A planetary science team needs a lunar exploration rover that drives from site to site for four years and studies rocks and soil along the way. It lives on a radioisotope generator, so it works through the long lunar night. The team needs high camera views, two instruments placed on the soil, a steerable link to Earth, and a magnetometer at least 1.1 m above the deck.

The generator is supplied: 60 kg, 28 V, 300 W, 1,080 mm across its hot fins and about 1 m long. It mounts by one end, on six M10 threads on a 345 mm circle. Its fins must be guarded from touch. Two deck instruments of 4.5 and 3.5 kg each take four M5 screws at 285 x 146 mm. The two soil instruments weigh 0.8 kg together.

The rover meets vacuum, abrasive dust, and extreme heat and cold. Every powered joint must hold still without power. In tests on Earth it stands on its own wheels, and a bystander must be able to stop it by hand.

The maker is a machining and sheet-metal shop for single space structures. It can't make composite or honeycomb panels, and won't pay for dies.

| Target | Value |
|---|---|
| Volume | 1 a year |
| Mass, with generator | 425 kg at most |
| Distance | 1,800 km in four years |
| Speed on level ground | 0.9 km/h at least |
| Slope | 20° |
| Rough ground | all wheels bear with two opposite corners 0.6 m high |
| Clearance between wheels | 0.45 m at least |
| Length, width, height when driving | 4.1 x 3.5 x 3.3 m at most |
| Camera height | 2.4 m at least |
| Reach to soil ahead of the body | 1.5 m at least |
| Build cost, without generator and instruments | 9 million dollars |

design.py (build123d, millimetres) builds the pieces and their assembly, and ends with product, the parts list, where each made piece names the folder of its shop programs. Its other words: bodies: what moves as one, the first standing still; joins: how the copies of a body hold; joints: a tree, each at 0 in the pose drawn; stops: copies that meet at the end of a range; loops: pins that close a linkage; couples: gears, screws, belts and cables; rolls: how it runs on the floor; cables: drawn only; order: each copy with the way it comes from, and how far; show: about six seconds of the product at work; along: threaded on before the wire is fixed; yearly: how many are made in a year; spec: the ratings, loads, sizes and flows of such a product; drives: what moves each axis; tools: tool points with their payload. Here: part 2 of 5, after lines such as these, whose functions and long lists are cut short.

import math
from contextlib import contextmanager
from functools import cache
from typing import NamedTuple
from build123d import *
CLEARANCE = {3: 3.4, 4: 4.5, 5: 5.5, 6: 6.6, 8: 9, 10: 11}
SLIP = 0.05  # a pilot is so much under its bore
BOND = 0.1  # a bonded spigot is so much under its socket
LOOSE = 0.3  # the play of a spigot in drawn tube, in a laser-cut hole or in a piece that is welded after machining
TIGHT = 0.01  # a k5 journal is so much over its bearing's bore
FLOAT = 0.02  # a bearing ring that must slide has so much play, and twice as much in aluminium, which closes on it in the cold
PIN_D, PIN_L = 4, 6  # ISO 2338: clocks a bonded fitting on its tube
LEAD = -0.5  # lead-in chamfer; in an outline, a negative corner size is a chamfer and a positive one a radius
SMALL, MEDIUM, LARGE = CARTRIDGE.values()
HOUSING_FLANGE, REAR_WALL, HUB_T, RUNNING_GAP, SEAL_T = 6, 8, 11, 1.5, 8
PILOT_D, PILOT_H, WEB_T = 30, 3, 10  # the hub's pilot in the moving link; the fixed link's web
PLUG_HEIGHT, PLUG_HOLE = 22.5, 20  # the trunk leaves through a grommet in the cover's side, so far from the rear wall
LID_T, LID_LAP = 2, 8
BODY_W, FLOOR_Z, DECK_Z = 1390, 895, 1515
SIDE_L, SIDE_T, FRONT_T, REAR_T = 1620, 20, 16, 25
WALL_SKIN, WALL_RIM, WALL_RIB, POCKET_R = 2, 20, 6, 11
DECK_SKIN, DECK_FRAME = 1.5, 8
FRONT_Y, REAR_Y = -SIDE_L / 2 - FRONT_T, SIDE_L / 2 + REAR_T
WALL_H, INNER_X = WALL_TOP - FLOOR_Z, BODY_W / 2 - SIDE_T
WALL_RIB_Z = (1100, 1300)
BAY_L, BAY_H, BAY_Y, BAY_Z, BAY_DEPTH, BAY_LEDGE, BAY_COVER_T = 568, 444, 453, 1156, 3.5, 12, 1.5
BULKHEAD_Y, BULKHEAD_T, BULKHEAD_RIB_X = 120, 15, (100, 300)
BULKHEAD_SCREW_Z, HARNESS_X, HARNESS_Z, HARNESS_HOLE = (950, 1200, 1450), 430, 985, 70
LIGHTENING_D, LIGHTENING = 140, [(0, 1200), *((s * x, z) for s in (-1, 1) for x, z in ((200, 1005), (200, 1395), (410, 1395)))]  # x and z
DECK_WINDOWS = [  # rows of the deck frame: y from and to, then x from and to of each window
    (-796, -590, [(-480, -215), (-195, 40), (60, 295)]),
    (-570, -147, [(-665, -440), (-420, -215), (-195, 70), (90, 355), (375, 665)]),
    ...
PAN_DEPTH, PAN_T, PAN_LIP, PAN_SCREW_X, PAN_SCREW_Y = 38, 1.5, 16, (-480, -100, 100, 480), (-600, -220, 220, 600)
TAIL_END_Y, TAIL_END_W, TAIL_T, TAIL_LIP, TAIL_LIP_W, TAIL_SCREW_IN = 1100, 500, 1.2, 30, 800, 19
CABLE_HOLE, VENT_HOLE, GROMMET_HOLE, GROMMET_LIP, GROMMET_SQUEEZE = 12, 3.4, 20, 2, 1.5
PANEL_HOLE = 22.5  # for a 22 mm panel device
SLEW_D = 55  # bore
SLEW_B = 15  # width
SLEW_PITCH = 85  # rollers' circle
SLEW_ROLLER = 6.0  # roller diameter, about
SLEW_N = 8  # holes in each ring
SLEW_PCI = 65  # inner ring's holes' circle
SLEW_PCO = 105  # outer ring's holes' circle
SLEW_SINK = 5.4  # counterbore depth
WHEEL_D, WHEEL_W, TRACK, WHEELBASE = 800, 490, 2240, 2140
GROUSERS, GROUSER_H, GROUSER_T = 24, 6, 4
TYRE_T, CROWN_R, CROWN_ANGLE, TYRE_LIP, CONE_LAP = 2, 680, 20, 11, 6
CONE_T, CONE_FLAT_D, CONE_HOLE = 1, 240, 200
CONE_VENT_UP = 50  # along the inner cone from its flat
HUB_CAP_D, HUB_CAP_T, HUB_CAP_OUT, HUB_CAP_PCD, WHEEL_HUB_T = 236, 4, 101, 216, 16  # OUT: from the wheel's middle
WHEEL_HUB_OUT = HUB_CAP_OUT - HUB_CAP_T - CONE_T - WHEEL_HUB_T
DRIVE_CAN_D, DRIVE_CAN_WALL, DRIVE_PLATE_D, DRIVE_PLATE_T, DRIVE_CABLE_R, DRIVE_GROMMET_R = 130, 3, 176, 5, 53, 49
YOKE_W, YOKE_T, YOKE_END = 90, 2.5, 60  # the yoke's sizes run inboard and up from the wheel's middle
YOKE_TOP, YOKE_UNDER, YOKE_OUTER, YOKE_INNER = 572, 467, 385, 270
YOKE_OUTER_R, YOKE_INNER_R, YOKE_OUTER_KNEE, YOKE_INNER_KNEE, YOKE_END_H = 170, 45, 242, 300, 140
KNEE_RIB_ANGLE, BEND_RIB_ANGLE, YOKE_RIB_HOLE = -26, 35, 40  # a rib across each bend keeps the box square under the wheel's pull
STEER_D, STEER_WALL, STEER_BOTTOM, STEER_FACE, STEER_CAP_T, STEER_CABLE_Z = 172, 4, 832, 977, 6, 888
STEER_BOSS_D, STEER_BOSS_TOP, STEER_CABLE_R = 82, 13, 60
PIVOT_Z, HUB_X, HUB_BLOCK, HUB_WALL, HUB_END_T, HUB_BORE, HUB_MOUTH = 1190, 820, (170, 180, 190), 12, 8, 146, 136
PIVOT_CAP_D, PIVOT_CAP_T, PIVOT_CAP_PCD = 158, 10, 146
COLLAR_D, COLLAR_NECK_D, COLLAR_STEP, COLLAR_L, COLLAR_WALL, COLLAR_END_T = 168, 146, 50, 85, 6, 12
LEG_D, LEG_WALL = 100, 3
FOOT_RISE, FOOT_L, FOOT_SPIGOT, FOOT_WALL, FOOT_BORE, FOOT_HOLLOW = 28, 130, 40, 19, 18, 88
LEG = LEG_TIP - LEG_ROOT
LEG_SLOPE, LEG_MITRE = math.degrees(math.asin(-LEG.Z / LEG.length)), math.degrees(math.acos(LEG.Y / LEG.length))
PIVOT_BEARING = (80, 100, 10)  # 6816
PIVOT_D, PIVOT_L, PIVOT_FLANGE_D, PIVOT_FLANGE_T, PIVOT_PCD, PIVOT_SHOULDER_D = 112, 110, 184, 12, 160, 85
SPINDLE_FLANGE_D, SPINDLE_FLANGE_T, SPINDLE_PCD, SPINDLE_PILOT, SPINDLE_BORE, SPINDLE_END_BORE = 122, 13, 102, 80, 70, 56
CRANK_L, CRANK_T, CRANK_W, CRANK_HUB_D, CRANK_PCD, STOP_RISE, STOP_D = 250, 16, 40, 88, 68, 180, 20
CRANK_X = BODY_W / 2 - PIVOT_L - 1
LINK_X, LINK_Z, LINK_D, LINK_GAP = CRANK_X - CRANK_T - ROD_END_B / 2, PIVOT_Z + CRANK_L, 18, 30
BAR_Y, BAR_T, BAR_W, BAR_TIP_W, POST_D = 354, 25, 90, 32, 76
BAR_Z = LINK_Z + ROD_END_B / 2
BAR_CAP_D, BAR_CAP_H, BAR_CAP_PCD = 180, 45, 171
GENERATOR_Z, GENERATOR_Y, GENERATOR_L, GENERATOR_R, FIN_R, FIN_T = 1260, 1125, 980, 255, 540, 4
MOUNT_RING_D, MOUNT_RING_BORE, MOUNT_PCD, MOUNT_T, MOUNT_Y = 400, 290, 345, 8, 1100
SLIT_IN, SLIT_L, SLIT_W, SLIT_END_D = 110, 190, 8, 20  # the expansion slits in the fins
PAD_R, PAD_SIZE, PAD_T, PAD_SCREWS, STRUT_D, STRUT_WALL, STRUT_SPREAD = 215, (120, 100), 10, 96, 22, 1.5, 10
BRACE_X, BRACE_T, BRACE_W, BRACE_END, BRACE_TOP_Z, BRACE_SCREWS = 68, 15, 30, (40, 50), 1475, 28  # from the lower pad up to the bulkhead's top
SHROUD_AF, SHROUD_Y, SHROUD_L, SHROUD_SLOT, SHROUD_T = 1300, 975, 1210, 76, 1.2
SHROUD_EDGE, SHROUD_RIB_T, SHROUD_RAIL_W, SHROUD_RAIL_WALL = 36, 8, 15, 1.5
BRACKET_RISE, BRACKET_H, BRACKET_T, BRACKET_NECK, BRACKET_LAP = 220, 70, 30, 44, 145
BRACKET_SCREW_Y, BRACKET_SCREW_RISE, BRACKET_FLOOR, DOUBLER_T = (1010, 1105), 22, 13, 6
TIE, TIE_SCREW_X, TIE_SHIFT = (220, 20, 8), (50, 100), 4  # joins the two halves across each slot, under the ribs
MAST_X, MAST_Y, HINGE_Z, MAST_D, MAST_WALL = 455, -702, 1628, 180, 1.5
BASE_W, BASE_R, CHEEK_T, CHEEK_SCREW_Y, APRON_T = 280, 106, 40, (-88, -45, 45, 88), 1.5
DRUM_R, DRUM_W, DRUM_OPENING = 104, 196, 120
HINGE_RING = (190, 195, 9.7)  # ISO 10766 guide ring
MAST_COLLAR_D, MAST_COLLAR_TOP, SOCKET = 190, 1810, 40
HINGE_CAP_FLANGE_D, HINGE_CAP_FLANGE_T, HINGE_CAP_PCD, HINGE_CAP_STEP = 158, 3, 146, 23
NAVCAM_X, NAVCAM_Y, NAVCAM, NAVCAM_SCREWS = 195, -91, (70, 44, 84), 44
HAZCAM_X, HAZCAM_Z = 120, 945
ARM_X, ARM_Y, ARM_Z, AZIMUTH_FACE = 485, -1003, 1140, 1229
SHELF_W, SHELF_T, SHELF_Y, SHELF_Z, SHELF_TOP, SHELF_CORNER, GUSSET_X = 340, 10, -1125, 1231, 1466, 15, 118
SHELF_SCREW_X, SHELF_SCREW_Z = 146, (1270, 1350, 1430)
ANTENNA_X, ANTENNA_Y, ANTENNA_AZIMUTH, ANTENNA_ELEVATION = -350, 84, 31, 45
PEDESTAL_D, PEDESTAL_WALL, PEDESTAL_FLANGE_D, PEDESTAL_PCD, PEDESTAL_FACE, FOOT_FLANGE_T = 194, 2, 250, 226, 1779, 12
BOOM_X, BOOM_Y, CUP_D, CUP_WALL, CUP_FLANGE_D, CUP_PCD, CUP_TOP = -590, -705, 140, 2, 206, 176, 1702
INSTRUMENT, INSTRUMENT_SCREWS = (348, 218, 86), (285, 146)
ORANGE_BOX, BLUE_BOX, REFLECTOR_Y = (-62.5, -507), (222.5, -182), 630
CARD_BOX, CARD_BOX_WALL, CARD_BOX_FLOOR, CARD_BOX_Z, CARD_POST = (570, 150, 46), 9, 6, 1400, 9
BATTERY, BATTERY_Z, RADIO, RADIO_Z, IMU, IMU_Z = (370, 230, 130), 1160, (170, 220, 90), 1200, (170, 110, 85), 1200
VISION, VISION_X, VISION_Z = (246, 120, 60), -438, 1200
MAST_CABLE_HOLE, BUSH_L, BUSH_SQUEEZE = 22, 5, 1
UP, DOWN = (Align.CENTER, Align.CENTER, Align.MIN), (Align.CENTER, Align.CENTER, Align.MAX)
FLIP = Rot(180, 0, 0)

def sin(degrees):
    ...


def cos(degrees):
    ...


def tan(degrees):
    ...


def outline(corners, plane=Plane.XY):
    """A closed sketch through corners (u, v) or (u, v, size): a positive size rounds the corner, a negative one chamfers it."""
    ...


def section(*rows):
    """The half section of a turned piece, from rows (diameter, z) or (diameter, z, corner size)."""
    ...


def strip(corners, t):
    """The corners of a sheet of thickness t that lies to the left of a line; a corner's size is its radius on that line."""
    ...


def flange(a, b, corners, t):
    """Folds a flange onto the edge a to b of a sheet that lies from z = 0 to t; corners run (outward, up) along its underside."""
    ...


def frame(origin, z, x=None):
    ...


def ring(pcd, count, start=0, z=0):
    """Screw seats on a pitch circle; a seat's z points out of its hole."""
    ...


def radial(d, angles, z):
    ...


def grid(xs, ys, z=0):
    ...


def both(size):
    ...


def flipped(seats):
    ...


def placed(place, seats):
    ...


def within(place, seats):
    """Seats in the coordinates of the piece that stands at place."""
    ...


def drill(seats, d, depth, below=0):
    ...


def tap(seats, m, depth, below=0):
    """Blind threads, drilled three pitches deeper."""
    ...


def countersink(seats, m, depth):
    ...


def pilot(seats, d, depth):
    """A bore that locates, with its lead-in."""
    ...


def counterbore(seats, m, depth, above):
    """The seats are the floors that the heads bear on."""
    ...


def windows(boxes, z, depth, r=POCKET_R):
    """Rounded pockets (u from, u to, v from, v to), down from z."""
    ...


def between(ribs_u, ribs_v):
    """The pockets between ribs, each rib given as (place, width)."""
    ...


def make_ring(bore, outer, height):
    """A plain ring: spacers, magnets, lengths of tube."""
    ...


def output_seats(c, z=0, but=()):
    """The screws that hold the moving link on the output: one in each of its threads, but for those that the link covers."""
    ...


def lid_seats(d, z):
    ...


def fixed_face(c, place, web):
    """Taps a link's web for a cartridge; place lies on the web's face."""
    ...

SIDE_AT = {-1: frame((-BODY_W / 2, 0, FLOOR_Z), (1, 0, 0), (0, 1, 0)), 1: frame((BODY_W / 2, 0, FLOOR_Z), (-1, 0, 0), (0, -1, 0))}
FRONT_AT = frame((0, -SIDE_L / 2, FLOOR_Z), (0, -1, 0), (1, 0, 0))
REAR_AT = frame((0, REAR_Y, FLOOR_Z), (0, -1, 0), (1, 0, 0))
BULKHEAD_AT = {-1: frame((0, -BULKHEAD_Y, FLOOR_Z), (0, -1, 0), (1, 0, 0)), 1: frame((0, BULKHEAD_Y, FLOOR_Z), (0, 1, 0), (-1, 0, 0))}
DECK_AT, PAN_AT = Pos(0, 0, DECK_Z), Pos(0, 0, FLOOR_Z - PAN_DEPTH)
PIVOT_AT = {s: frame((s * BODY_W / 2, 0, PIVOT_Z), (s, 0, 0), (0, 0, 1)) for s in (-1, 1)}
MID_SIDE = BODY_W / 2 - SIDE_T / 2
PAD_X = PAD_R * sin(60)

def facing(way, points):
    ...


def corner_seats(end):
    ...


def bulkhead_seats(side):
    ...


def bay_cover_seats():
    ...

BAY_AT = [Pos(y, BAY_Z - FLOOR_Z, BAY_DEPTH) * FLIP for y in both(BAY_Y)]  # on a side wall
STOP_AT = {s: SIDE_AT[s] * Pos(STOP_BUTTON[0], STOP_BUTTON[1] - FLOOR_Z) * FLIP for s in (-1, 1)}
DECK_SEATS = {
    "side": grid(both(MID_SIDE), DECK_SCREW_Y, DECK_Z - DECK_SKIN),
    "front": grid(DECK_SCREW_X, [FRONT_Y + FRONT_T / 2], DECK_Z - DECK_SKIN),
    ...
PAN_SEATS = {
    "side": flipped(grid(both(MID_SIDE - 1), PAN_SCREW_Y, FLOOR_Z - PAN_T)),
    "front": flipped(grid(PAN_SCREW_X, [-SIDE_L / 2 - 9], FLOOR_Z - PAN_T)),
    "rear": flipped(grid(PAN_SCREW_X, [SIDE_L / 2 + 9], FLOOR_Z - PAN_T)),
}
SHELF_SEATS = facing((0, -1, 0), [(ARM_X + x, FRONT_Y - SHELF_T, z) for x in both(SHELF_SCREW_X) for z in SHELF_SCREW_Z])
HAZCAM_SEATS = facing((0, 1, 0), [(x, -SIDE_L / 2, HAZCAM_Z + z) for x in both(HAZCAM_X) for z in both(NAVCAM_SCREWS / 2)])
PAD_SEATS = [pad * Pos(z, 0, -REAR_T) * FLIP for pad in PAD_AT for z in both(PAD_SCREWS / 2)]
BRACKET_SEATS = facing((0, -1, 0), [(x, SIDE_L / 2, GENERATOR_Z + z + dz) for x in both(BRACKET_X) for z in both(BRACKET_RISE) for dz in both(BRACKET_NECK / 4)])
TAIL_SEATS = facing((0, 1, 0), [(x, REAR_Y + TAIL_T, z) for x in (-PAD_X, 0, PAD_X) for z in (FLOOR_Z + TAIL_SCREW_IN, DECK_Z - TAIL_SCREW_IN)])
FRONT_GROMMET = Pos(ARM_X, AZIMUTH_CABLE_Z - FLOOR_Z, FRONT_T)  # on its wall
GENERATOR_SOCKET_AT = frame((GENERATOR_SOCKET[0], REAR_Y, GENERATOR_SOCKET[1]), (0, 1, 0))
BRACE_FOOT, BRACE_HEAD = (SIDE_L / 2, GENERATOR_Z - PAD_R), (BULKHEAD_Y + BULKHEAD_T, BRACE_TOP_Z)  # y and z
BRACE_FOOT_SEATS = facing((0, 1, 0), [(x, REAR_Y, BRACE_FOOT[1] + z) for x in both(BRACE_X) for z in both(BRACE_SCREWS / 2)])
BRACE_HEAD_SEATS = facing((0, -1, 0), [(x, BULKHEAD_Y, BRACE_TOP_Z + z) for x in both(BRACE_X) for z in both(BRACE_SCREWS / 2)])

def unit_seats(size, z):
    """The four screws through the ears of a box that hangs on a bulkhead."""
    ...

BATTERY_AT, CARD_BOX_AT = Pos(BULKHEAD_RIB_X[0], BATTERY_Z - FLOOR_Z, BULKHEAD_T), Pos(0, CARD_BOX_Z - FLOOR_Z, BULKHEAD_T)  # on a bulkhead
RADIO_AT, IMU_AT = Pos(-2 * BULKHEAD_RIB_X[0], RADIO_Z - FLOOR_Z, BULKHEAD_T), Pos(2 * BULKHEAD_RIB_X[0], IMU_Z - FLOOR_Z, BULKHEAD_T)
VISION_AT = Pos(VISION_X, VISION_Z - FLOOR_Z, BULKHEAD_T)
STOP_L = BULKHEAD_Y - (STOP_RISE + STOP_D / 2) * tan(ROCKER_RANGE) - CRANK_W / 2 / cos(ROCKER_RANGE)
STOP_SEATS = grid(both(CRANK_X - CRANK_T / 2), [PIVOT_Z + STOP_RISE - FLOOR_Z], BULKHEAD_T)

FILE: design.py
@cache
def make_side_wall():
    at, pivot = SIDE_AT[-1], PIVOT_Z - FLOOR_Z
    bay_low, bay_high, bay_near, bay_far = BAY_Z - FLOOR_Z - BAY_H / 2, BAY_Z - FLOOR_Z + BAY_H / 2, BAY_Y - BAY_L / 2, BAY_Y + BAY_L / 2
    top, end, column = WALL_H - WALL_RIM, SIDE_L / 2 - WALL_RIM, BULKHEAD_Y - 4
    with BuildPart() as wall:
        Box(SIDE_L, WALL_H, SIDE_T, align=(Align.CENTER, Align.MIN, Align.MIN))
        windows([(s * bay_near, s * bay_far, bay_low, bay_high) for s in (-1, 1)], BAY_DEPTH, BAY_DEPTH, 6)
        windows([(s * (bay_near + BAY_LEDGE), s * (bay_far - BAY_LEDGE), bay_low + BAY_LEDGE, bay_high - BAY_LEDGE) for s in (-1, 1)], SIDE_T, SIDE_T)
        pockets = [(-column, column, WALL_RIM, pivot - PIVOT_FLANGE_D / 2), (-column, column, pivot + PIVOT_FLANGE_D / 2, top)]
        for s in (-1, 1):
            pockets += [(s * (bay_far + 3), s * end, WALL_RIM, bay_high - 3), (s * (BULKHEAD_Y + WALL_RIM), s * (BAY_Y - 3), bay_high + 3, top),
                        (s * (BAY_Y + 3), s * end, bay_high + 3, top), (s * (BULKHEAD_Y + WALL_RIM), s * (bay_near - 3), WALL_RIM, bay_high - 3)]
        windows(pockets, SIDE_T, SIDE_T - WALL_SKIN)
        pilot(within(at, [PIVOT_AT[-1]]), PIVOT_D, SIDE_T)
        drill(within(at, placed(PIVOT_AT[-1], ring(PIVOT_PCD, 12, 15))), 8, SIDE_T)
        countersink(within(at, bulkhead_seats(-1)), 6, SIDE_T)
        drill([bay * seat for bay in BAY_AT for seat in bay_cover_seats()], 3, SIDE_T)
        drill(within(at, [STOP_AT[-1]]), PANEL_HOLE, WALL_SKIN)
        tap(within(at, corner_seats(-1)[:4]), 6, 15, FRONT_T)
        tap(within(at, corner_seats(1)[:4]), 6, 15, REAR_T)
        tap(within(at, DECK_SEATS["side"][:5]), 5, 14, DECK_FRAME)
        tap(within(at, PAN_SEATS["side"][:4]), 4, 11, PAN_T)
    return wall.part


LEVEL_RIBS = [(WALL_RIM / 2, WALL_RIM), *((z - FLOOR_Z, WALL_RIB) for z in WALL_RIB_Z), (WALL_H - WALL_RIM / 2, WALL_RIM)]
HARNESS_SEATS = grid((-HARNESS_X, 0, HARNESS_X), [HARNESS_Z - FLOOR_Z], BULKHEAD_T)


@cache
def make_front_wall():
    ribs = [*((x, SIDE_T) for x in both(MID_SIDE)), (-400, WALL_RIB), *((x, 18) for x in both(HAZCAM_X)), *((ARM_X + x, 22) for x in both(SHELF_SCREW_X))]
    with BuildPart() as wall:
        Box(BODY_W, WALL_H, FRONT_T, align=(Align.CENTER, Align.MIN, Align.MIN))
        windows(between(ribs, LEVEL_RIBS), FRONT_T - WALL_SKIN, FRONT_T)
        countersink(within(FRONT_AT, corner_seats(-1)), 6, FRONT_T)
        drill(within(FRONT_AT, SHELF_SEATS), 8, FRONT_T, SHELF_T)
        drill(within(FRONT_AT, HAZCAM_SEATS), CLEARANCE[4], FRONT_T)
        drill(grid(both(HAZCAM_X), [HAZCAM_Z - FLOOR_Z], FRONT_T), CABLE_HOLE, FRONT_T)
        drill([FRONT_GROMMET], GROMMET_HOLE, FRONT_T)
        tap(within(FRONT_AT, DECK_SEATS["front"]), 5, 14, DECK_FRAME)
        tap(within(FRONT_AT, PAN_SEATS["front"]), 4, 11, PAN_T)
    return wall.part


@cache
def make_rear_wall():
    ribs = [(0, 22), *((x, 22) for x in both(PAD_X)), *((x, WALL_RIB) for x in both(420)), *((x, 42) for x in both(BODY_W / 2 - 21))]
    pockets, boss_low = [], BRACE_FOOT[1] - FLOOR_Z - PAD_SIZE[0] / 2
    for u0, u1, v0, v1 in between(ribs, LEVEL_RIBS):
        near, far = sorted((u0, u1), key=abs)
        if abs(far) < PAD_X and v0 < boss_low:  # solid from the lower pad to the braces
            pockets += [(near, far, v0, boss_low), (math.copysign(BRACE_X + BRACE_T, far), far, v0, v1)]
        else:
            pockets.append((u0, u1, v0, v1))
    with BuildPart() as wall:
        Box(BODY_W, WALL_H, REAR_T, align=(Align.CENTER, Align.MIN, Align.MIN))
        windows(pockets, REAR_T, REAR_T - WALL_SKIN)
        countersink(within(REAR_AT, corner_seats(1)), 6, REAR_T)
        drill(within(REAR_AT, PAD_SEATS + BRACKET_SEATS), CLEARANCE[8], REAR_T)
        drill(within(REAR_AT, TAIL_SEATS), 4, REAR_T, TAIL_T)
        drill(within(REAR_AT, BRACE_FOOT_SEATS), CLEARANCE[6], REAR_T)
        drill(within(REAR_AT, [GENERATOR_SOCKET_AT]), PANEL_HOLE, WALL_SKIN)
        tap(within(REAR_AT, DECK_SEATS["rear"]), 5, 14, DECK_FRAME)
        tap(within(REAR_AT, PAN_SEATS["rear"]), 4, 11, PAN_T)
    return wall.part


@cache
def make_bulkhead():
    """Ties the two rocker pivots together, and leads the electronics' heat to deck and walls by day."""
    at, stop_x, stop_v = BULKHEAD_AT[1], CRANK_X - CRANK_T / 2, PIVOT_Z + STOP_RISE - FLOOR_Z
    ribs = [*((s * x, 14) for x in BULKHEAD_RIB_X for s in (-1, 1)), *((x, 18) for x in both(stop_x)), *((x, WALL_RIM) for x in both(INNER_X - WALL_RIM / 2))]
    pockets = [(u0, u1, v0, v1) for u0, u1, v0, v1 in between(ribs, LEVEL_RIBS) if abs(u0 + u1) / 2 < stop_x or v1 < stop_v]  # solid from each rocker stop to the corner
    pockets = [(u0, u1, v0, min(v1, BRACE_TOP_Z - FLOOR_Z - BRACE_END[1] / 2 - 10) if u0 < 0 < u1 else v1) for u0, u1, v0, v1 in pockets]  # and behind the braces
    with BuildPart() as wall:
        Box(2 * INNER_X, WALL_H, BULKHEAD_T, align=(Align.CENTER, Align.MIN, Align.MIN))
        windows(pockets, BULKHEAD_T - WALL_SKIN, BULKHEAD_T)
        windows([(x - 45, x + 45, LINK_Z - FLOOR_Z - 40, LINK_Z - FLOOR_Z + 25) for x in both(LINK_X + 10)], BULKHEAD_T, BULKHEAD_T)
        drill(HARNESS_SEATS, HARNESS_HOLE, BULKHEAD_T)
        drill([Pos(x, z - FLOOR_Z, BULKHEAD_T) for x, z in LIGHTENING], LIGHTENING_D, BULKHEAD_T)
        drill(STOP_SEATS + within(at, BRACE_HEAD_SEATS), CLEARANCE[6], BULKHEAD_T)
        for place, size in ((BATTERY_AT, BATTERY), (CARD_BOX_AT, CARD_BOX), (RADIO_AT, RADIO), (IMU_AT, IMU), (VISION_AT, VISION)):
            drill(placed(place, unit_seats(size, 0)), 5, BULKHEAD_T)
        tap(within(at, bulkhead_seats(-1)[3:] + bulkhead_seats(1)[3:]), 6, 13, SIDE_T)
        tap(within(at, DECK_SEATS["rear bulkhead"]), 5, 14, DECK_FRAME)
    return wall.part


@cache
def make_brace():
    """Two of them lead the push of the generator's lower pad into deck and bulkhead. x runs along the rover, and y is up."""
    (y0, z0), (y1, z1), (long, high) = BRACE_HEAD, BRACE_FOOT, BRACE_END
    a, b = Vector(y0 + long / 2, z0), Vector(y1 - long / 2, z1)
    with BuildPart() as brace:
        with BuildSketch():
            with Locations(a, b):
                Rectangle(long, high)
            with Locations((a + b) / 2):
                Rectangle((b - a).length, BRACE_W, rotation=math.degrees(math.atan2(z1 - z0, b.X - a.X)))
        extrude(amount=BRACE_T / 2, both=True)
        for (y, z), way in ((BRACE_HEAD, -1), (BRACE_FOOT, 1)):
            tap(facing((way, 0, 0), [(y, z + dz, 0) for dz in both(BRACE_SCREWS / 2)]), 6, 16)
    return brace.part


@cache
def make_bay_cover():
    with BuildPart() as cover:
        with BuildSketch():
            RectangleRounded(BAY_L - 4, BAY_H - 4, 5)
        extrude(amount=BAY_COVER_T)
        drill(bay_cover_seats(), CLEARANCE[3], BAY_COVER_T)
    return cover.part


CHEEK_X = BASE_W / 2 - CHEEK_T / 2
UNDER_DECK = -DECK_SKIN - DECK_FRAME  # the seats below are in the deck's coordinates, z = 0 on top
CHEEK_SEATS = flipped(grid((MAST_X - CHEEK_X, MAST_X + CHEEK_X), [MAST_Y + y for y in CHEEK_SCREW_Y], UNDER_DECK))
APRON_SEATS = grid((MAST_X - 70, MAST_X + 70), [MAST_Y - BASE_R + 20], APRON_T)
BAR_CAP_SEATS = flipped(placed(Pos(0, BAR_Y), ring(BAR_CAP_PCD, 4, 45, UNDER_DECK)))
BAR_RING_SEATS = placed(Pos(0, BAR_Y), ring(SLEW_PCO, SLEW_N, 0, SLEW_B - SLEW_SINK))
PEDESTAL_SEATS = placed(Pos(ANTENNA_X, ANTENNA_Y), ring(PEDESTAL_PCD, 6, 30, FOOT_FLANGE_T - 5))
CUP_SEATS = placed(Pos(BOOM_X, BOOM_Y), ring(CUP_PCD, 6, 30, FOOT_FLANGE_T - 5))
INSTRUMENT_SEATS = [flipped(placed(Pos(*at), grid(both(INSTRUMENT_SCREWS[0] / 2), both(INSTRUMENT_SCREWS[1] / 2), UNDER_DECK))) for at in (ORANGE_BOX, BLUE_BOX)]
MAST_CABLE_AT, SENSOR_CABLE_AT = (MAST_X - CHEEK_X, MAST_Y), (0, BAR_Y + 70)
DECK_WAYS = [((0, BAR_Y), SLEW_PITCH + SLEW_ROLLER + 1), ((ANTENNA_X, ANTENNA_Y), 150), ((BOOM_X, BOOM_Y), 60), (MAST_CABLE_AT, MAST_CABLE_HOLE), (SENSOR_CABLE_AT, CABLE_HOLE)]
INSTRUMENT_CABLES = [(x, y - 30) for x, y in (ORANGE_BOX, BLUE_BOX)]


def deck_blank(t):
    with Locations((0, FRONT_Y, 0)):
        Box(BODY_W, REAR_Y - FRONT_Y, t, align=(Align.CENTER, Align.MIN, Align.MIN))
    for (x, y), d in DECK_WAYS:
        drill([Pos(x, y, t)], d, t)
    for seats, m in ((CHEEK_SEATS, 6), (BAR_CAP_SEATS, 4), (INSTRUMENT_SEATS[0] + INSTRUMENT_SEATS[1], 5)):
        drill(on_top(seats, t), CLEARANCE[m], t)


def on_top(seats, z):
    return [Pos(seat.position.X, seat.position.Y, z) for seat in seats]


@cache
def make_deck_frame():
    with BuildPart() as lattice:
        deck_blank(DECK_FRAME)
        windows([(x0, x1, y0, y1) for y0, y1, row in DECK_WINDOWS for x0, x1 in row], DECK_FRAME, DECK_FRAME, 20)
        countersink(on_top(sum(DECK_SEATS.values(), []), DECK_FRAME), 5, DECK_FRAME)
        drill(on_top(BAR_RING_SEATS + PEDESTAL_SEATS + CUP_SEATS, DECK_FRAME), 5, DECK_FRAME)
        drill(on_top(APRON_SEATS, DECK_FRAME), 4, DECK_FRAME)
    return lattice.part


@cache
def make_deck_skin():
    with BuildPart() as skin:
        deck_blank(DECK_SKIN)
        drill(on_top(sum(DECK_SEATS.values(), []), DECK_SKIN), 12, DECK_SKIN)
        drill(on_top(BAR_RING_SEATS + PEDESTAL_SEATS + CUP_SEATS, DECK_SKIN), CLEARANCE[5], DECK_SKIN)
        drill(on_top(APRON_SEATS, DECK_SKIN), CLEARANCE[4], DECK_SKIN)
        drill([Pos(x, y, DECK_SKIN) for x, y in INSTRUMENT_CABLES], 2 * CABLE_HOLE, DECK_SKIN)
    return skin.part


REAR_CAMERA_X, REAR_CAMERA_Y = 560, SIDE_L / 2 - 90  # they look back past the shroud's lower slopes


PAN_X, PAN_Y = INNER_X - 2 * PAN_T, SIDE_L / 2 - 2 * PAN_T  # where the bends begin


def pan_wall(a, b, high):
    r = 2 * PAN_T
    flange(a, b, [(r, 0, r), (r, high - PAN_T, PAN_T), (r + PAN_LIP, high - PAN_T)], PAN_T)


@cache
def make_belly_pan():
    with BuildPart() as pan:
        Box(2 * PAN_X, 2 * PAN_Y, PAN_T, align=UP)
        for s in (-1, 1):
            pan_wall((s * PAN_X, -s * PAN_Y), (s * PAN_X, s * PAN_Y), PAN_DEPTH)
        drill(within(PAN_AT, PAN_SEATS["side"]), CLEARANCE[4], PAN_T)
        for x in both(REAR_CAMERA_X):
            drill([Pos(x, REAR_CAMERA_Y, PAN_T)], CABLE_HOLE, PAN_T)
            drill(grid((x - NAVCAM_SCREWS / 2, x + NAVCAM_SCREWS / 2), [REAR_CAMERA_Y], PAN_T), CLEARANCE[4], PAN_T)
    return pan.part


@cache
def make_belly_end():
    """Closes an end of the pan, whose floor lies on its lower lip."""
    with BuildPart() as end:
        with Locations((0, PAN_Y - PAN_LIP / 2)):
            Box(2 * PAN_X, PAN_LIP, PAN_T, align=UP)
        pan_wall((PAN_X, PAN_Y), (-PAN_X, PAN_Y), PAN_DEPTH + PAN_T)
        drill(within(PAN_AT * Pos(0, 0, -PAN_T), PAN_SEATS["rear"]), CLEARANCE[4], PAN_T)
    return end.part


TAIL_AT = [Pos(0, REAR_Y, FLOOR_Z), Pos(0, REAR_Y, DECK_Z) * Rot(0, 180, 0)]


@cache
def make_tail_shell():
    """The upper and the lower half of the fairing round the generator's struts."""
    r, depth, wide, end = 2 * TAIL_T, TAIL_END_Y - REAR_Y, BODY_W / 2 - 6, TAIL_END_W / 2
    with BuildPart() as shell:
        extrude(outline([(-wide, r), (wide, r), (wide, 2 * r), (end, depth), (-end, depth), (-wide, 2 * r)]), amount=TAIL_T)
        flange((-TAIL_LIP_W / 2, r), (TAIL_LIP_W / 2, r), [(r, 0, r), (r, TAIL_LIP)], TAIL_T)
        x = SHROUD_AF / 2 - 15  # the walls begin inside the shroud's brackets
        y = 2 * r + (depth - 2 * r) * (wide - x) / (wide - end)
        for a, b in (((x, y), (end, depth)), ((-end, depth), (-x, y))):
            flange(a, b, [(r, 0, r), (r, (DECK_Z - FLOOR_Z) / 2 - 0.5)], TAIL_T)
        drill(within(TAIL_AT[0], TAIL_SEATS[::2]), CLEARANCE[4], TAIL_T)
    return shell.part


# ================================================================ rocker pivots and differential
HUB_INNER = HUB_X - HUB_BLOCK[0] / 2 - BODY_W / 2  # from the wall to the hub


@cache
def make_pivot_housing():
    """Of the metal of spindle and spacer, which is near the rings' own, so that heat and cold leave the bearings their play. Only the outer rings are tight."""
    outer, wide = PIVOT_BEARING[1] - TIGHT, PIVOT_BEARING[2]
    inboard = wide - PIVOT_L
    with BuildPart() as housing:
        revolve(section((outer, PIVOT_FLANGE_T, LEAD), (PIVOT_FLANGE_D, PIVOT_FLANGE_T, -1), (PIVOT_FLANGE_D, 0, LEAD), (PIVOT_D - LOOSE, 0), (PIVOT_D - LOOSE, -PIVOT_L, -1),
                        (outer, -PIVOT_L, LEAD), (outer, inboard), (PIVOT_BEARING[1] - 4, inboard), (PIVOT_BEARING[1] - 4, PIVOT_FLANGE_T - wide), (outer, PIVOT_FLANGE_T - wide)), Axis.Z)
        drill(ring(PIVOT_PCD, 12, 15, PIVOT_FLANGE_T), CLEARANCE[8], PIVOT_FLANGE_T)
    return housing.part


@cache
def make_spindle():
    """Slides through both bearings and their spacer."""
    journal, end, back = PIVOT_BEARING[0] - FLOAT, -PIVOT_L, HUB_INNER - SPINDLE_FLANGE_T
    with BuildPart() as spindle:
        revolve(section((SPINDLE_BORE, HUB_INNER + 5, LEAD), (SPINDLE_PILOT - LOOSE, HUB_INNER + 5, LEAD), (SPINDLE_PILOT - LOOSE, HUB_INNER), (SPINDLE_FLANGE_D, HUB_INNER, LEAD),
                        (SPINDLE_FLANGE_D, back, LEAD), (PIVOT_SHOULDER_D, back, 3), (PIVOT_SHOULDER_D, PIVOT_FLANGE_T), (journal, PIVOT_FLANGE_T), (journal, end, LEAD),
                        (SPINDLE_END_BORE, end, LEAD), (SPINDLE_END_BORE, end + 22), (SPINDLE_BORE, end + 29)), Axis.Z)
        drill(ring(SPINDLE_PCD, 8, 22.5, HUB_INNER), 8, SPINDLE_FLANGE_T)
        tap(flipped(ring(CRANK_PCD, 8, 22.5, end)), 6, 15)
    return spindle.part


@cache
def make_pivot_spacer():
    """Between the inner rings; it is faced to the length measured between the housing's shoulders, so that the balls carry no preload."""
    bore, length = PIVOT_BEARING[0] + BOND, PIVOT_L + PIVOT_FLANGE_T - 2 * PIVOT_BEARING[2]
    with BuildPart() as spacer:
        revolve(section((bore, 0, LEAD), (PIVOT_SHOULDER_D, 0), (PIVOT_SHOULDER_D, length), (bore, length, LEAD)), Axis.Z)
    return spacer.part


@cache
def make_crank():
    """Seats on the spindle's end, and keeps the inner rings and their spacer on it."""
    with BuildPart() as crank:
        with BuildSketch():
            Circle(CRANK_HUB_D / 2)
            with Locations((CRANK_L / 2, 0)):
                SlotCenterToCenter(CRANK_L, CRANK_W)
            fillet([v for v in vertices() if 0 < v.X < CRANK_L / 2], 30)
        extrude(amount=-CRANK_T)
        Cylinder(PIVOT_SHOULDER_D / 2, 1, align=UP)
        drill([Pos(0, 0, 1)], SPINDLE_END_BORE - 4, CRANK_T + 1)
        drill(ring(CRANK_PCD, 8, 22.5, 1), CLEARANCE[6], CRANK_T + 1)
        drill([Pos(CRANK_L, 0, 0)], 10, CRANK_T)
    return crank.part


@cache
def make_rocker_stop():
    with BuildPart() as stop:
        Cylinder(STOP_D / 2, STOP_L, align=UP)
        drill([Pos(0, 0, STOP_L)], 6, STOP_L)
    return stop.part


@cache
def make_link_rod():
    length = BAR_Y - 2 * LINK_GAP
    with BuildPart() as rod:
        Cylinder(LINK_D / 2, length, align=UP)
        tap([FLIP, Pos(0, 0, length)], 10, 24)
    return rod.part


BAR_SEATS = flipped(ring(SLEW_PCI, SLEW_N, 0, 8))


@cache
def make_differential_bar():
    with BuildPart() as bar:
        tip, half = LINK_X + BAR_TIP_W / 2, BAR_TIP_W / 2
        extrude(outline([(-tip, -half, 14), (-50, -BAR_W / 2, 100), (50, -BAR_W / 2, 100), (tip, -half, 14), (tip, half, 14), (50, BAR_W / 2, 100), (-50, BAR_W / 2, 100), (-tip, half, 14)]), amount=BAR_T)
        for s in (-1, 1):
            extrude(outline([(s * 60, -36, 7), (s * (LINK_X - 40), -11, 7), (s * (LINK_X - 40), 11, 7), (s * 60, 36, 7)]), amount=BAR_T - 4, dir=(0, 0, 1), mode=Mode.SUBTRACT)
        pilot([Pos(0, 0, BAR_T)], 40, BAR_T)
        counterbore(BAR_SEATS, 5, BAR_T, 8)
        drill(grid(both(LINK_X), [0], BAR_T), 10, BAR_T)
    return bar.part


POST_H = DECK_Z - BAR_Z - BAR_T


@cache
def make_differential_post():
    with BuildPart() as post:
        revolve(section((30, -4), (40 - SLIP, -4, LEAD), (40 - SLIP, 0), (POST_D, 0, LEAD), (POST_D, POST_H, LEAD), (SLEW_D - SLIP, POST_H), (SLEW_D - SLIP, POST_H + 20, LEAD),
                        (0, POST_H + 20), (0, POST_H + 14), (30, POST_H + 14)), Axis.Z)
        drill(ring(SLEW_PCI, SLEW_N, 0, POST_H), CLEARANCE[5], POST_H)
    return post.part


@cache
def make_differential_cap():
    inside = 2 * BAR_CAP_PCD - BAR_CAP_D
    with BuildPart() as cap:
        revolve(section((inside, 0, LEAD), (BAR_CAP_D, 0, LEAD), (BAR_CAP_D, BAR_CAP_H, -1), (0, BAR_CAP_H), (0, BAR_CAP_H - 2.5), (inside, BAR_CAP_H - 2.5)), Axis.Z)
        tap(flipped(ring(BAR_CAP_PCD, 4, 45)), 4, 13)
    return cap.part


# ================================================================ rockers
HUB_TUBE_L = HUB_BLOCK[1] - 2 * HUB_END_T


@cache
def make_rocker_hub():
    """A length of box section. z points outboard from the face on the spindle; x is up."""
    wide, _, high = HUB_BLOCK
    with BuildPart() as hub:
        Box(high, HUB_TUBE_L, wide, align=UP)
        with Locations((0, 0, wide / 2)):
            Box(high - 2 * HUB_WALL, HUB_TUBE_L, wide - 2 * HUB_WALL, mode=Mode.SUBTRACT)
        pilot([Pos(0, 0, wide)], HUB_MOUTH, HUB_WALL)
        pilot([FLIP], SPINDLE_PILOT, HUB_WALL)
        drill(ring(SPINDLE_PCD, 8, 22.5, HUB_WALL), CLEARANCE[8], HUB_WALL)
        drill(ring(PIVOT_CAP_PCD, 4, 45, wide), 4, HUB_WALL)
    return hub.part


@cache
def make_hub_end():
    with BuildPart() as plate:
        Box(HUB_BLOCK[2], HUB_BLOCK[0], HUB_END_T, align=UP)
        Hole(HUB_BORE / 2)
    return plate.part


@cache
def make_pivot_cap():
    with BuildPart() as cap:
        revolve(section((HUB_MOUTH - 8, -3), (HUB_MOUTH - LOOSE, -3, LEAD), (HUB_MOUTH - LOOSE, 0), (PIVOT_CAP_D, 0), (PIVOT_CAP_D, PIVOT_CAP_T, -1), (0, PIVOT_CAP_T),
                        (0, PIVOT_CAP_T - 2.5), (HUB_MOUTH - 8, PIVOT_CAP_T - 2.5)), Axis.Z)
        counterbore(ring(PIVOT_CAP_PCD, 4, 45, 5), 4, 5, PIVOT_CAP_T)
    return cap.part


@cache
def make_leg_collar():
    w = 2 * COLLAR_WALL
    with BuildPart() as collar:
        revolve(section((HUB_BORE - 8, -4), (HUB_BORE - LOOSE, -4, LEAD), (HUB_BORE - LOOSE, 0), (COLLAR_D, 0, -1), (COLLAR_D, COLLAR_STEP, 3), (COLLAR_NECK_D, COLLAR_STEP),
                        (COLLAR_NECK_D, COLLAR_L, 3), (LEG_D - 12, COLLAR_L), (LEG_D - 12, COLLAR_L - COLLAR_END_T), (COLLAR_NECK_D - w, COLLAR_L - COLLAR_END_T), (COLLAR_NECK_D - w, COLLAR_STEP - 10),
                        (HUB_BORE - 8, COLLAR_STEP - 14)), Axis.Z)
    return collar.part


LEG_L, LEG_WAY = LEG.length - FOOT_L, LEG.normalized()
LEG_PIN_SEAT = radial(LEG_D, (0,), LEG_L - FOOT_SPIGOT / 2)[0]  # on the tube, in the plane of its mitre
LEG_PIN_ANGLE = (LEG_WAY * cos(LEG_MITRE) - Vector(0, 1, 0)).get_angle(Vector(0, 0, 1) + LEG_WAY * sin(LEG_SLOPE))  # from the foot's top
FOOT_COVERS = (0,)  # the output's thread under the trunk's way


@cache
def make_leg_tube():
    with BuildPart() as tube:
        with Locations((0, 0, -LEG_D)):
            add(make_ring(LEG_D - 2 * LEG_WALL, LEG_D, LEG_L + LEG_D))
        split(bisect_by=Plane.XY.rotated((0, -LEG_MITRE, 0)))
        drill([LEG_PIN_SEAT], PIN_D + BOND, 2 * LEG_WALL)
    return tube.part


FOOT_FLAT = frame((0, 0, 0), (cos(LEG_SLOPE), 0, sin(LEG_SLOPE)), (-sin(LEG_SLOPE), 0, cos(LEG_SLOPE))) * Pos(0, 0, -FOOT_RISE)


def leg_foot_section():
    spigot, end = LEG_D - 2 * LEG_WALL - LOOSE, FOOT_L + FOOT_SPIGOT
    return section((0, -LEG_D / 2), (LEG_D, -LEG_D / 2, LEG_D / 2), (LEG_D, FOOT_L), (spigot, FOOT_L), (spigot, end, -1), (FOOT_HOLLOW, end, LEAD), (FOOT_HOLLOW, 52), (FOOT_BORE, 52), (FOOT_BORE, 0), (0, 0))


@cache
def make_leg_foot():
    """The ball end of a leg. z runs up the leg from the steering axis; the flat sits on the steering cap."""
    with BuildPart() as foot:
        revolve(leg_foot_section(), Axis.Z)
        split(bisect_by=Plane(FOOT_FLAT))
        pilot([FOOT_FLAT * FLIP], PILOT_D, FOOT_RISE + FOOT_BORE / 2)
        counterbore(placed(FOOT_FLAT, output_seats(LARGE, FOOT_WALL, FOOT_COVERS)), LARGE.out_m, FOOT_WALL, LEG_D)
        drill(radial(LEG_D, both(LEG_PIN_ANGLE), FOOT_L + FOOT_SPIGOT / 2), PIN_D + BOND, 12)  # one for each hand of leg
    return foot.part


@cache
def make_steering_cap():
    with BuildPart() as cap:
        revolve(section((PILOT_D, 0, LEAD), (STEER_D, 0, LEAD), (STEER_D, STEER_CAP_T, -1), (STEER_BOSS_D, STEER_CAP_T), (STEER_BOSS_D, STEER_BOSS_TOP, LEAD), (PILOT_D - SLIP, STEER_BOSS_TOP),
                        (PILOT_D - SLIP, STEER_BOSS_TOP + PILOT_H, LEAD), (PLUG_HOLE, STEER_BOSS_TOP + PILOT_H), (PLUG_HOLE, PILOT_H + 0.5), (PILOT_D, PILOT_H + 0.5)), Axis.Z)
        drill(output_seats(LARGE, STEER_BOSS_TOP, FOOT_COVERS), CLEARANCE[LARGE.out_m], STEER_BOSS_TOP)
    return cap.part


# ================================================================ yokes and wheels
STEER_SEAT = STEER_FACE - LARGE.stand - STEER_BOTTOM  # the web's face over the can's lower rim


@cache
def make_steering_can():
    top, inside = STEER_FACE - RUNNING_GAP - STEER_BOTTOM, STEER_D - 2 * STEER_WALL
    with BuildPart() as can:
        revolve(section((inside, 0, LEAD), (STEER_D, 0, LEAD), (STEER_D, top, LEAD), (inside, top, LEAD), (inside, STEER_SEAT), (LARGE.housing_d, STEER_SEAT, LEAD),
                        (LARGE.housing_d, STEER_SEAT - WEB_T), (inside, STEER_SEAT - WEB_T)), Axis.Z)
        fixed_face(LARGE, Pos(0, 0, STEER_SEAT), WEB_T)
        drill(lid_seats(STEER_D, LID_LAP / 2), CLEARANCE[3], 6)
        drill(radial(STEER_D, (0,), STEER_CABLE_Z - STEER_BOTTOM), GROMMET_HOLE, 6)
    return can.part


YOKE_ROOT = math.sqrt((STEER_D / 2) ** 2 - (YOKE_W / 2 - YOKE_T) ** 2)
YOKE_CABLE_V = STEER_CABLE_Z - WHEEL_D / 2
YOKE_BACK = [(YOKE_ROOT, YOKE_TOP), (YOKE_OUTER, YOKE_TOP, YOKE_OUTER_R), (YOKE_OUTER, YOKE_OUTER_KNEE, 25), (YOKE_END, -YOKE_END_H / 2)]
YOKE_BELLY = [(YOKE_END, YOKE_END_H / 2), (YOKE_INNER, YOKE_INNER_KNEE, 22), (YOKE_INNER, YOKE_UNDER, YOKE_INNER_R), (YOKE_ROOT, YOKE_UNDER)]


@cache
def make_yoke_side():
    with BuildPart() as side:
        extrude(outline(YOKE_BACK + YOKE_BELLY), amount=YOKE_T, dir=(0, 0, 1))
    return side.part

def yoke_strip(corners):
    """A wall between the yoke's sides, cut round the steering can at one end and square at the other."""
    corners = [(YOKE_ROOT + 2, c[1]) if c[0] == YOKE_ROOT else c for c in corners]
    with BuildPart() as wall:
        extrude(outline(strip(corners[::-1], YOKE_T)), amount=YOKE_W / 2 - YOKE_T, both=True)
        with Locations(frame((0, YOKE_UNDER - 10, 0), (0, 1, 0))):
            Cylinder(STEER_D / 2, STEER_D, align=UP, mode=Mode.SUBTRACT)
    return wall.part


@cache
def make_yoke_back():
    reach = Vector(YOKE_OUTER - YOKE_END, YOKE_OUTER_KNEE + YOKE_END_H / 2).normalized()
    start = Vector(*YOKE_BACK[-1]) + reach * (YOKE_T * reach.Y / reach.X)
    return yoke_strip([*YOKE_BACK[:-1], (start.X, start.Y)])


@cache
def make_yoke_belly():
    return yoke_strip(YOKE_BELLY)


def bend_of(corners, k):
    """The centre and the radius of the arc that rounds a corner of a line."""
    back, here, ahead = (Vector(*c[:2]) for c in corners[k - 1:k + 2])
    a, b, r = (back - here).normalized(), (ahead - here).normalized(), corners[k][2]
    return here + (a + b).normalized() * (r / sin(a.get_angle(b) / 2)), r


def yoke_rib(belly, back, angle):
    """A rib stands on a radius of the belly's bend and reaches to the back's: its place in the yoke, and its length."""
    (near, near_r), (far, far_r), way = bend_of(YOKE_BELLY, belly), bend_of(YOKE_BACK, back), Vector(cos(angle), sin(angle))
    foot = near + way * (near_r + YOKE_T)
    span = math.sqrt((far_r - YOKE_T) ** 2 - (far - foot).cross(way).Z ** 2) + (far - foot).dot(way)
    return frame(foot + way * (span / 2), (-way.Y, way.X, 0), way) * Pos(0, 0, -YOKE_T / 2), round(span - LOOSE, 1)


YOKE_RIBS = {"Knee rib": yoke_rib(1, 2, KNEE_RIB_ANGLE), "Bend rib": yoke_rib(2, 1, BEND_RIB_ANGLE)}


@cache
def make_yoke_rib(name):
    """The trunk and its coupler pass through the hole."""
    with BuildPart() as rib:
        Box(YOKE_RIBS[name][1], YOKE_W - 2 * YOKE_T, YOKE_T, align=UP)
        Hole(YOKE_RIB_HOLE / 2)
    return rib.part


@cache
def make_drive_plate():
    with BuildPart() as plate:
        Cylinder(DRIVE_PLATE_D / 2, DRIVE_PLATE_T, align=UP)
        drill([Pos(DRIVE_GROMMET_R, 0, DRIVE_PLATE_T)], GROMMET_HOLE, DRIVE_PLATE_T)
    return plate.part


DRIVE_CAN_FROM = DRIVE_PLATE_T - YOKE_END  # outboard from the wheel's middle, as are the wheel's own sizes


@cache
def make_drive_can():
    seat, top, inside = WHEEL_HUB_OUT - MEDIUM.stand, WHEEL_HUB_OUT - RUNNING_GAP, DRIVE_CAN_D - 2 * DRIVE_CAN_WALL
    with BuildPart() as can:
        revolve(section((inside, DRIVE_CAN_FROM), (DRIVE_CAN_D, DRIVE_CAN_FROM, LEAD), (DRIVE_CAN_D, top, LEAD), (inside, top, LEAD), (inside, seat), (MEDIUM.housing_d, seat, LEAD),
                        (MEDIUM.housing_d, seat - WEB_T), (inside, seat - WEB_T)), Axis.Z)
        fixed_face(MEDIUM, Pos(0, 0, seat), WEB_T)
    return can.part


TYRE_PEAK = WHEEL_D / 2 - GROUSER_H + CROWN_R * (1 / cos(CROWN_ANGLE) - 1)  # where the two shoulders would meet
TYRE_HALF = WHEEL_W / 2 - CONE_T
TYRE_RIM = TYRE_PEAK - TYRE_HALF * tan(CROWN_ANGLE)
TYRE_BORE = TYRE_RIM - TYRE_LIP
TYRE_LINE = [(TYRE_BORE, -TYRE_HALF), (TYRE_RIM, -TYRE_HALF, 5), (TYRE_PEAK, 0, CROWN_R), (TYRE_RIM, TYRE_HALF, 5), (TYRE_BORE, TYRE_HALF)]


def cone_line(high):
    """A cone is centred on the hub, and its flat rim laps the tyre's lip, so that neither's diameter matters."""
    return [(CONE_HOLE / 2, 0), (CONE_FLAT_D / 2, 0, 5), (TYRE_BORE - 3, high, 5), (TYRE_BORE + CONE_LAP, high)]


OUTER_CONE_LINE, INNER_CONE_LINE = cone_line(TYRE_HALF - WHEEL_HUB_OUT - WHEEL_HUB_T), cone_line(TYRE_HALF + WHEEL_HUB_OUT + CONE_T)


@cache
def make_tyre():
    with BuildPart() as tyre:
        revolve(outline(strip(TYRE_LINE, TYRE_T), Plane.XZ), Axis.Z)
    return tyre.part


@cache
def make_outer_cone():
    with BuildPart() as cone:
        revolve(outline(strip(OUTER_CONE_LINE, CONE_T), Plane.XZ), Axis.Z)
        drill(ring(HUB_CAP_PCD, 6, 0, CONE_T), CLEARANCE[4], CONE_T)
    return cone.part


@cache
def make_inner_cone():
    """Two holes let the air out of the welded wheel."""
    (flat, _, _), (rim, high, _) = INNER_CONE_LINE[1:3]
    vent = Pos(flat, 0) * Rot(0, -math.degrees(math.atan2(high, rim - flat)), 0) * Pos(CONE_VENT_UP, 0, 2 * CONE_T)
    with BuildPart() as cone:
        revolve(outline(strip(INNER_CONE_LINE, CONE_T), Plane.XZ), Axis.Z)
        drill([seat * vent for seat in ring(0, 2, 90)], VENT_HOLE, 3 * CONE_T)
    return cone.part


@cache
def make_grouser():
    end = (TYRE_PEAK - (WHEEL_W / 2 - 5) * tan(CROWN_ANGLE), WHEEL_W / 2 - 5)
    with BuildPart() as grouser:
        extrude(outline(strip([end, (TYRE_PEAK, 0, CROWN_R), (end[0], -end[1])], GROUSER_H)), amount=GROUSER_T / 2, both=True)
    return grouser.part


@cache
def make_wheel_hub():
    inside, spigot, top = CONE_HOLE - 8, CONE_HOLE - 2 * LOOSE, WHEEL_HUB_T + CONE_T - 0.2
    with BuildPart() as hub:
        revolve(section((PILOT_D, 0, LEAD), (spigot, 0, -0.3), (spigot, CONE_T), (CONE_FLAT_D - 6, CONE_T, LEAD), (CONE_FLAT_D - 6, WHEEL_HUB_T, LEAD), (spigot, WHEEL_HUB_T),
                        (spigot, top, -0.3), (inside, top, LEAD), (inside, MEDIUM.link_wall), (PILOT_D, MEDIUM.link_wall)), Axis.Z)
        drill(output_seats(MEDIUM, MEDIUM.link_wall), CLEARANCE[4], MEDIUM.link_wall)
        tap(ring(HUB_CAP_PCD, 6, 0, WHEEL_HUB_T), 4, 10)
    return hub.part


@cache
def make_hub_cap():
    with BuildPart() as cap:
        Cylinder(HUB_CAP_D / 2 - 1, HUB_CAP_T, align=UP)
        countersink(ring(HUB_CAP_PCD, 6, 0, HUB_CAP_T), 4, HUB_CAP_T)
    return cap.part


# ================================================================ generator and shroud
GENERATOR_AT = frame((0, MOUNT_Y, GENERATOR_Z), (0, 1, 0), (0, 0, 1))
FLANGE_SEATS = flipped(ring(MOUNT_PCD, 6))  # every second one stands between two struts' heads
STRUT_ENDS = [(GENERATOR_AT * Rot(0, 0, pad + s * STRUT_SPREAD) * Pos(PAD_R, 0, REAR_Y + PAD_T - MOUNT_Y),
               GENERATOR_AT * Rot(0, 0, pad + s * (60 - STRUT_SPREAD)) * Pos(MOUNT_PCD / 2, 0, -MOUNT_T)) for pad in (60, 180, 300) for s in (-1, 1)]
STRUT = STRUT_ENDS[0][1].position - STRUT_ENDS[0][0].position
STRUT_MITRE = math.degrees(math.acos(STRUT.Y / STRUT.length))


@cache
def make_generator():
    neck = GENERATOR_Y - MOUNT_Y
    with BuildPart() as generator:
        Cylinder(MOUNT_RING_D / 2, neck, align=UP)
        with BuildSketch(Plane.XY.offset(neck)):
            RegularPolygon(GENERATOR_R, 8, rotation=22.5)
            with PolarLocations(FIN_R / 2, 8, 22.5):
                Rectangle(FIN_R, FIN_T)
        extrude(amount=GENERATOR_L)
        for z in (neck + SLIT_IN, neck + GENERATOR_L - SLIT_IN):
            with Locations(*ring(2 * (FIN_R - SLIT_L), 8, 22.5, z)):
                Box(SLIT_L + 1, 2 * FIN_T, SLIT_W, align=(Align.MIN, Align.CENTER, Align.CENTER), mode=Mode.SUBTRACT)
                Cylinder(SLIT_END_D / 2, 2 * FIN_T, rotation=(90, 0, 0), mode=Mode.SUBTRACT)
        drill(FLANGE_SEATS, 10, 20)
    return generator.part


@cache
def make_mount_ring():
    with BuildPart() as piece:
        add(make_ring(MOUNT_RING_BORE, MOUNT_RING_D, MOUNT_T))
        drill(FLANGE_SEATS, CLEARANCE[10], MOUNT_T)
        drill([seat for turn in both(STRUT_SPREAD) for seat in ring(MOUNT_PCD, 3, turn, MOUNT_T)], VENT_HOLE, MOUNT_T)  # the struts' vents
    return piece.part


@cache
def make_mount_pad():
    with BuildPart() as pad:
        with BuildSketch():
            RectangleRounded(*PAD_SIZE, 15)
        extrude(amount=PAD_T)
        drill(grid(both(PAD_SCREWS / 2), [0], PAD_T), 8, PAD_T)
    return pad.part


@cache
def make_strut():
    cut = Plane.XY.rotated((0, -STRUT_MITRE, 0))
    with BuildPart() as tube:
        with Locations((0, 0, -STRUT_D)):
            add(make_ring(STRUT_D - 2 * STRUT_WALL, STRUT_D, STRUT.length + 2 * STRUT_D))
        split(bisect_by=cut)
        split(bisect_by=Plane((0, 0, STRUT.length), z_dir=-cut.z_dir))
    return tube.part


SHROUD_AT = {s: frame((0, SHROUD_Y, GENERATOR_Z), (0, 1, 0), (s, 0, 0)) for s in (-1, 1)}  # x points outboard, z to the rear
SHROUD_SEATS = [frame((SHROUD_AF / 2 + BRACKET_FLOOR, v + dv, y - SHROUD_Y), (1, 0, 0)) for v in both(BRACKET_RISE) for dv in both(BRACKET_SCREW_RISE) for y in BRACKET_SCREW_Y]


def half_octagon(flat, r):
    edge = flat * tan(22.5)
    return [(SHROUD_SLOT / 2, -flat), (edge, -flat, r), (flat, -edge, r), (flat, edge, r), (edge, flat, r), (SHROUD_SLOT / 2, flat)]


@cache
def make_shroud_skin():
    with BuildPart() as skin:
        extrude(outline(strip(half_octagon(SHROUD_AF / 2, 3 + SHROUD_T), SHROUD_T)), amount=SHROUD_L)
        drill(SHROUD_SEATS, CLEARANCE[5], BRACKET_T)
    return skin.part


RIB_INSIDE = SHROUD_AF / 2 - SHROUD_T - BOND - SHROUD_EDGE
TIE_SEATS = grid([s * x for x in TIE_SCREW_X for s in (-1, 1)], [0], TIE[2])


@cache
def make_shroud_rib():
    with BuildPart() as rib:
        extrude(outline(half_octagon(RIB_INSIDE + SHROUD_EDGE, 6) + half_octagon(RIB_INSIDE, 6)[::-1]), amount=SHROUD_RIB_T)
        tap([frame((x, s * RIB_INSIDE, SHROUD_RIB_T / 2), (0, -s, 0)) for x in TIE_SCREW_X for s in (-1, 1)], 4, 11)
    return rib.part


@cache
def make_shroud_tie():
    with BuildPart() as tie:
        with BuildSketch():
            with Locations((0, TIE_SHIFT)):
                RectangleRounded(*TIE[:2], 4)
        extrude(amount=TIE[2])
        drill(TIE_SEATS, CLEARANCE[4], TIE[2])
    return tie.part


@cache
def make_shroud_rail():
    with BuildPart() as rail:
        with BuildSketch():
            Rectangle(SHROUD_RAIL_W, SHROUD_EDGE)
            Rectangle(SHROUD_RAIL_W - 2 * SHROUD_RAIL_WALL, SHROUD_EDGE - 2 * SHROUD_RAIL_WALL, mode=Mode.SUBTRACT)
        extrude(amount=SHROUD_L - 2 * SHROUD_RIB_T)
    return rail.part


DOUBLER_AT = frame((SHROUD_AF / 2 - SHROUD_T - DOUBLER_T, 0, sum(BRACKET_SCREW_Y) / 2 - SHROUD_Y), (1, 0, 0), (0, 1, 0))


@cache
def make_shroud_doubler():
    with BuildPart() as doubler:
        with BuildSketch():
            RectangleRounded(2 * BRACKET_RISE + BRACKET_H + 6, BRACKET_SCREW_Y[1] - BRACKET_SCREW_Y[0] + 30, 8)
            RectangleRounded(2 * BRACKET_RISE - BRACKET_H - 6, BRACKET_SCREW_Y[1] - BRACKET_SCREW_Y[0] - 10, 8, mode=Mode.SUBTRACT)
        extrude(amount=DOUBLER_T)
        drill(within(DOUBLER_AT, SHROUD_SEATS), 5, BRACKET_T)
    return doubler.part


BRACKET_AT = [frame((SHROUD_AF / 2, v, 0), (1, 0, 0), (0, 0, 1)) for v in both(BRACKET_RISE)]  # on a half of the shroud


@cache
def make_shroud_bracket():
    root, neck, half = REAR_Y - SHROUD_Y, BRACKET_NECK / 2, BRACKET_H / 2
    with BuildPart() as bracket:
        extrude(outline([(root, -neck), (-8, -neck, 11), (-8, -half), (BRACKET_LAP, -half, 4), (BRACKET_LAP, half, 4), (-8, half), (-8, neck, 11), (root, neck)]), amount=BRACKET_T)
        windows([(root + 36, BRACKET_LAP - 10, -10, 10)], BRACKET_T, BRACKET_T - 6, 7)
        counterbore(within(BRACKET_AT[0], SHROUD_SEATS[:4]), 5, BRACKET_T, BRACKET_T)
        tap(facing((-1, 0, 0), [(root, v, BRACKET_T / 2) for v in both(BRACKET_NECK / 4)]), 8, 20)
    return bracket.part


# ================================================================ mast
HINGE_AT = frame((MAST_X, MAST_Y, HINGE_Z), (-1, 0, 0), (0, 0, 1))  # z runs along the hinge to the rover's right, x is up
CHEEK_IN, HINGE_WEB = BASE_W / 2 - CHEEK_T, 12
HINGE_FACE = -BASE_W / 2 + HINGE_WEB + LARGE.stand
HINGE_CAP_AT, HINGE_CAP_SEATS = Pos(0, 0, -BASE_W / 2), flipped(ring(HINGE_CAP_PCD, 3, 0, -HINGE_CAP_FLANGE_T))  # on the drive cheek; on the cap


def cheek(z):
    drop = DECK_Z - HINGE_Z
    extrude(outline([(drop, -BASE_R), (BASE_R, -BASE_R, BASE_R), (BASE_R, BASE_R, BASE_R), (drop, BASE_R)], Plane.XY.offset(z)), amount=CHEEK_T)
    tap(facing((-1, 0, 0), [(drop, y, z + CHEEK_T / 2) for y in CHEEK_SCREW_Y]), 6, 13)


@cache
def make_drive_cheek():
    with BuildPart() as piece:
        cheek(-BASE_W / 2)
        drill([Pos(0, 0, -CHEEK_IN)], 2 * BASE_R - 22, CHEEK_T - HINGE_WEB)
        pilot([Pos(0, 0, HINGE_WEB - BASE_W / 2)], LARGE.housing_d, HINGE_WEB)
        fixed_face(LARGE, Pos(0, 0, HINGE_WEB - BASE_W / 2), HINGE_WEB)
        drill(placed(HINGE_CAP_AT, HINGE_CAP_SEATS), 4, HINGE_WEB, HINGE_CAP_FLANGE_T)
    return piece.part


@cache
def make_bearing_cheek():
    """Its journal floats in the drum's guide ring; with its four screws out it draws off, and opens the drum."""
    bore, outer, wide = HINGE_RING
    with BuildPart() as piece:
        cheek(CHEEK_IN)
        with Locations((0, 0, CHEEK_IN)):
            Cylinder(bore / 2 + 2, CHEEK_IN - DRUM_W / 2, align=DOWN)
            Cylinder((bore - LOOSE) / 2, CHEEK_IN - DRUM_W / 2 + wide, align=DOWN)
        drill([Pos(0, 0, BASE_W / 2 - 3)], bore - 10, BASE_W / 2)
        drill([frame((DECK_Z - HINGE_Z, 0, CHEEK_X), (-1, 0, 0))], MAST_CABLE_HOLE, 40)
    return piece.part


@cache
def make_mast_drum():
    bore, outer, wide = HINGE_RING
    end, inside, floor = DRUM_W / 2, outer - 3, HINGE_FACE + LARGE.link_wall
    with BuildPart() as drum:
        revolve(section((2 * DRUM_R - 10, -end, LEAD), (2 * DRUM_R, -end, LEAD), (2 * DRUM_R, end, LEAD), (outer, end, LEAD), (outer, end - wide - LOOSE), (inside, end - wide - LOOSE), (inside, floor),
                        (PILOT_D, floor), (PILOT_D, HINGE_FACE, LEAD), (2 * DRUM_R - 10, HINGE_FACE)), Axis.Z)
        drill(output_seats(LARGE, floor), CLEARANCE[5], LARGE.link_wall)
        drill(radial(2 * DRUM_R, (0,), 0), DRUM_OPENING, 45)
    return drum.part


def mast_collar_section():
    top = MAST_COLLAR_TOP - HINGE_Z
    return section((MAST_D - 2, 40), (MAST_COLLAR_D, 40), (MAST_COLLAR_D, top, -1), (MAST_D + LOOSE, top, LEAD), (MAST_D + LOOSE, top - SOCKET), (MAST_D - 2, top - SOCKET))


@cache
def make_mast_collar():
    with BuildPart() as collar:
        revolve(mast_collar_section(), Axis.Z)
        Cylinder(DRUM_R, 2 * MAST_COLLAR_D, rotation=(0, 90, 0), mode=Mode.SUBTRACT)
    return collar.part
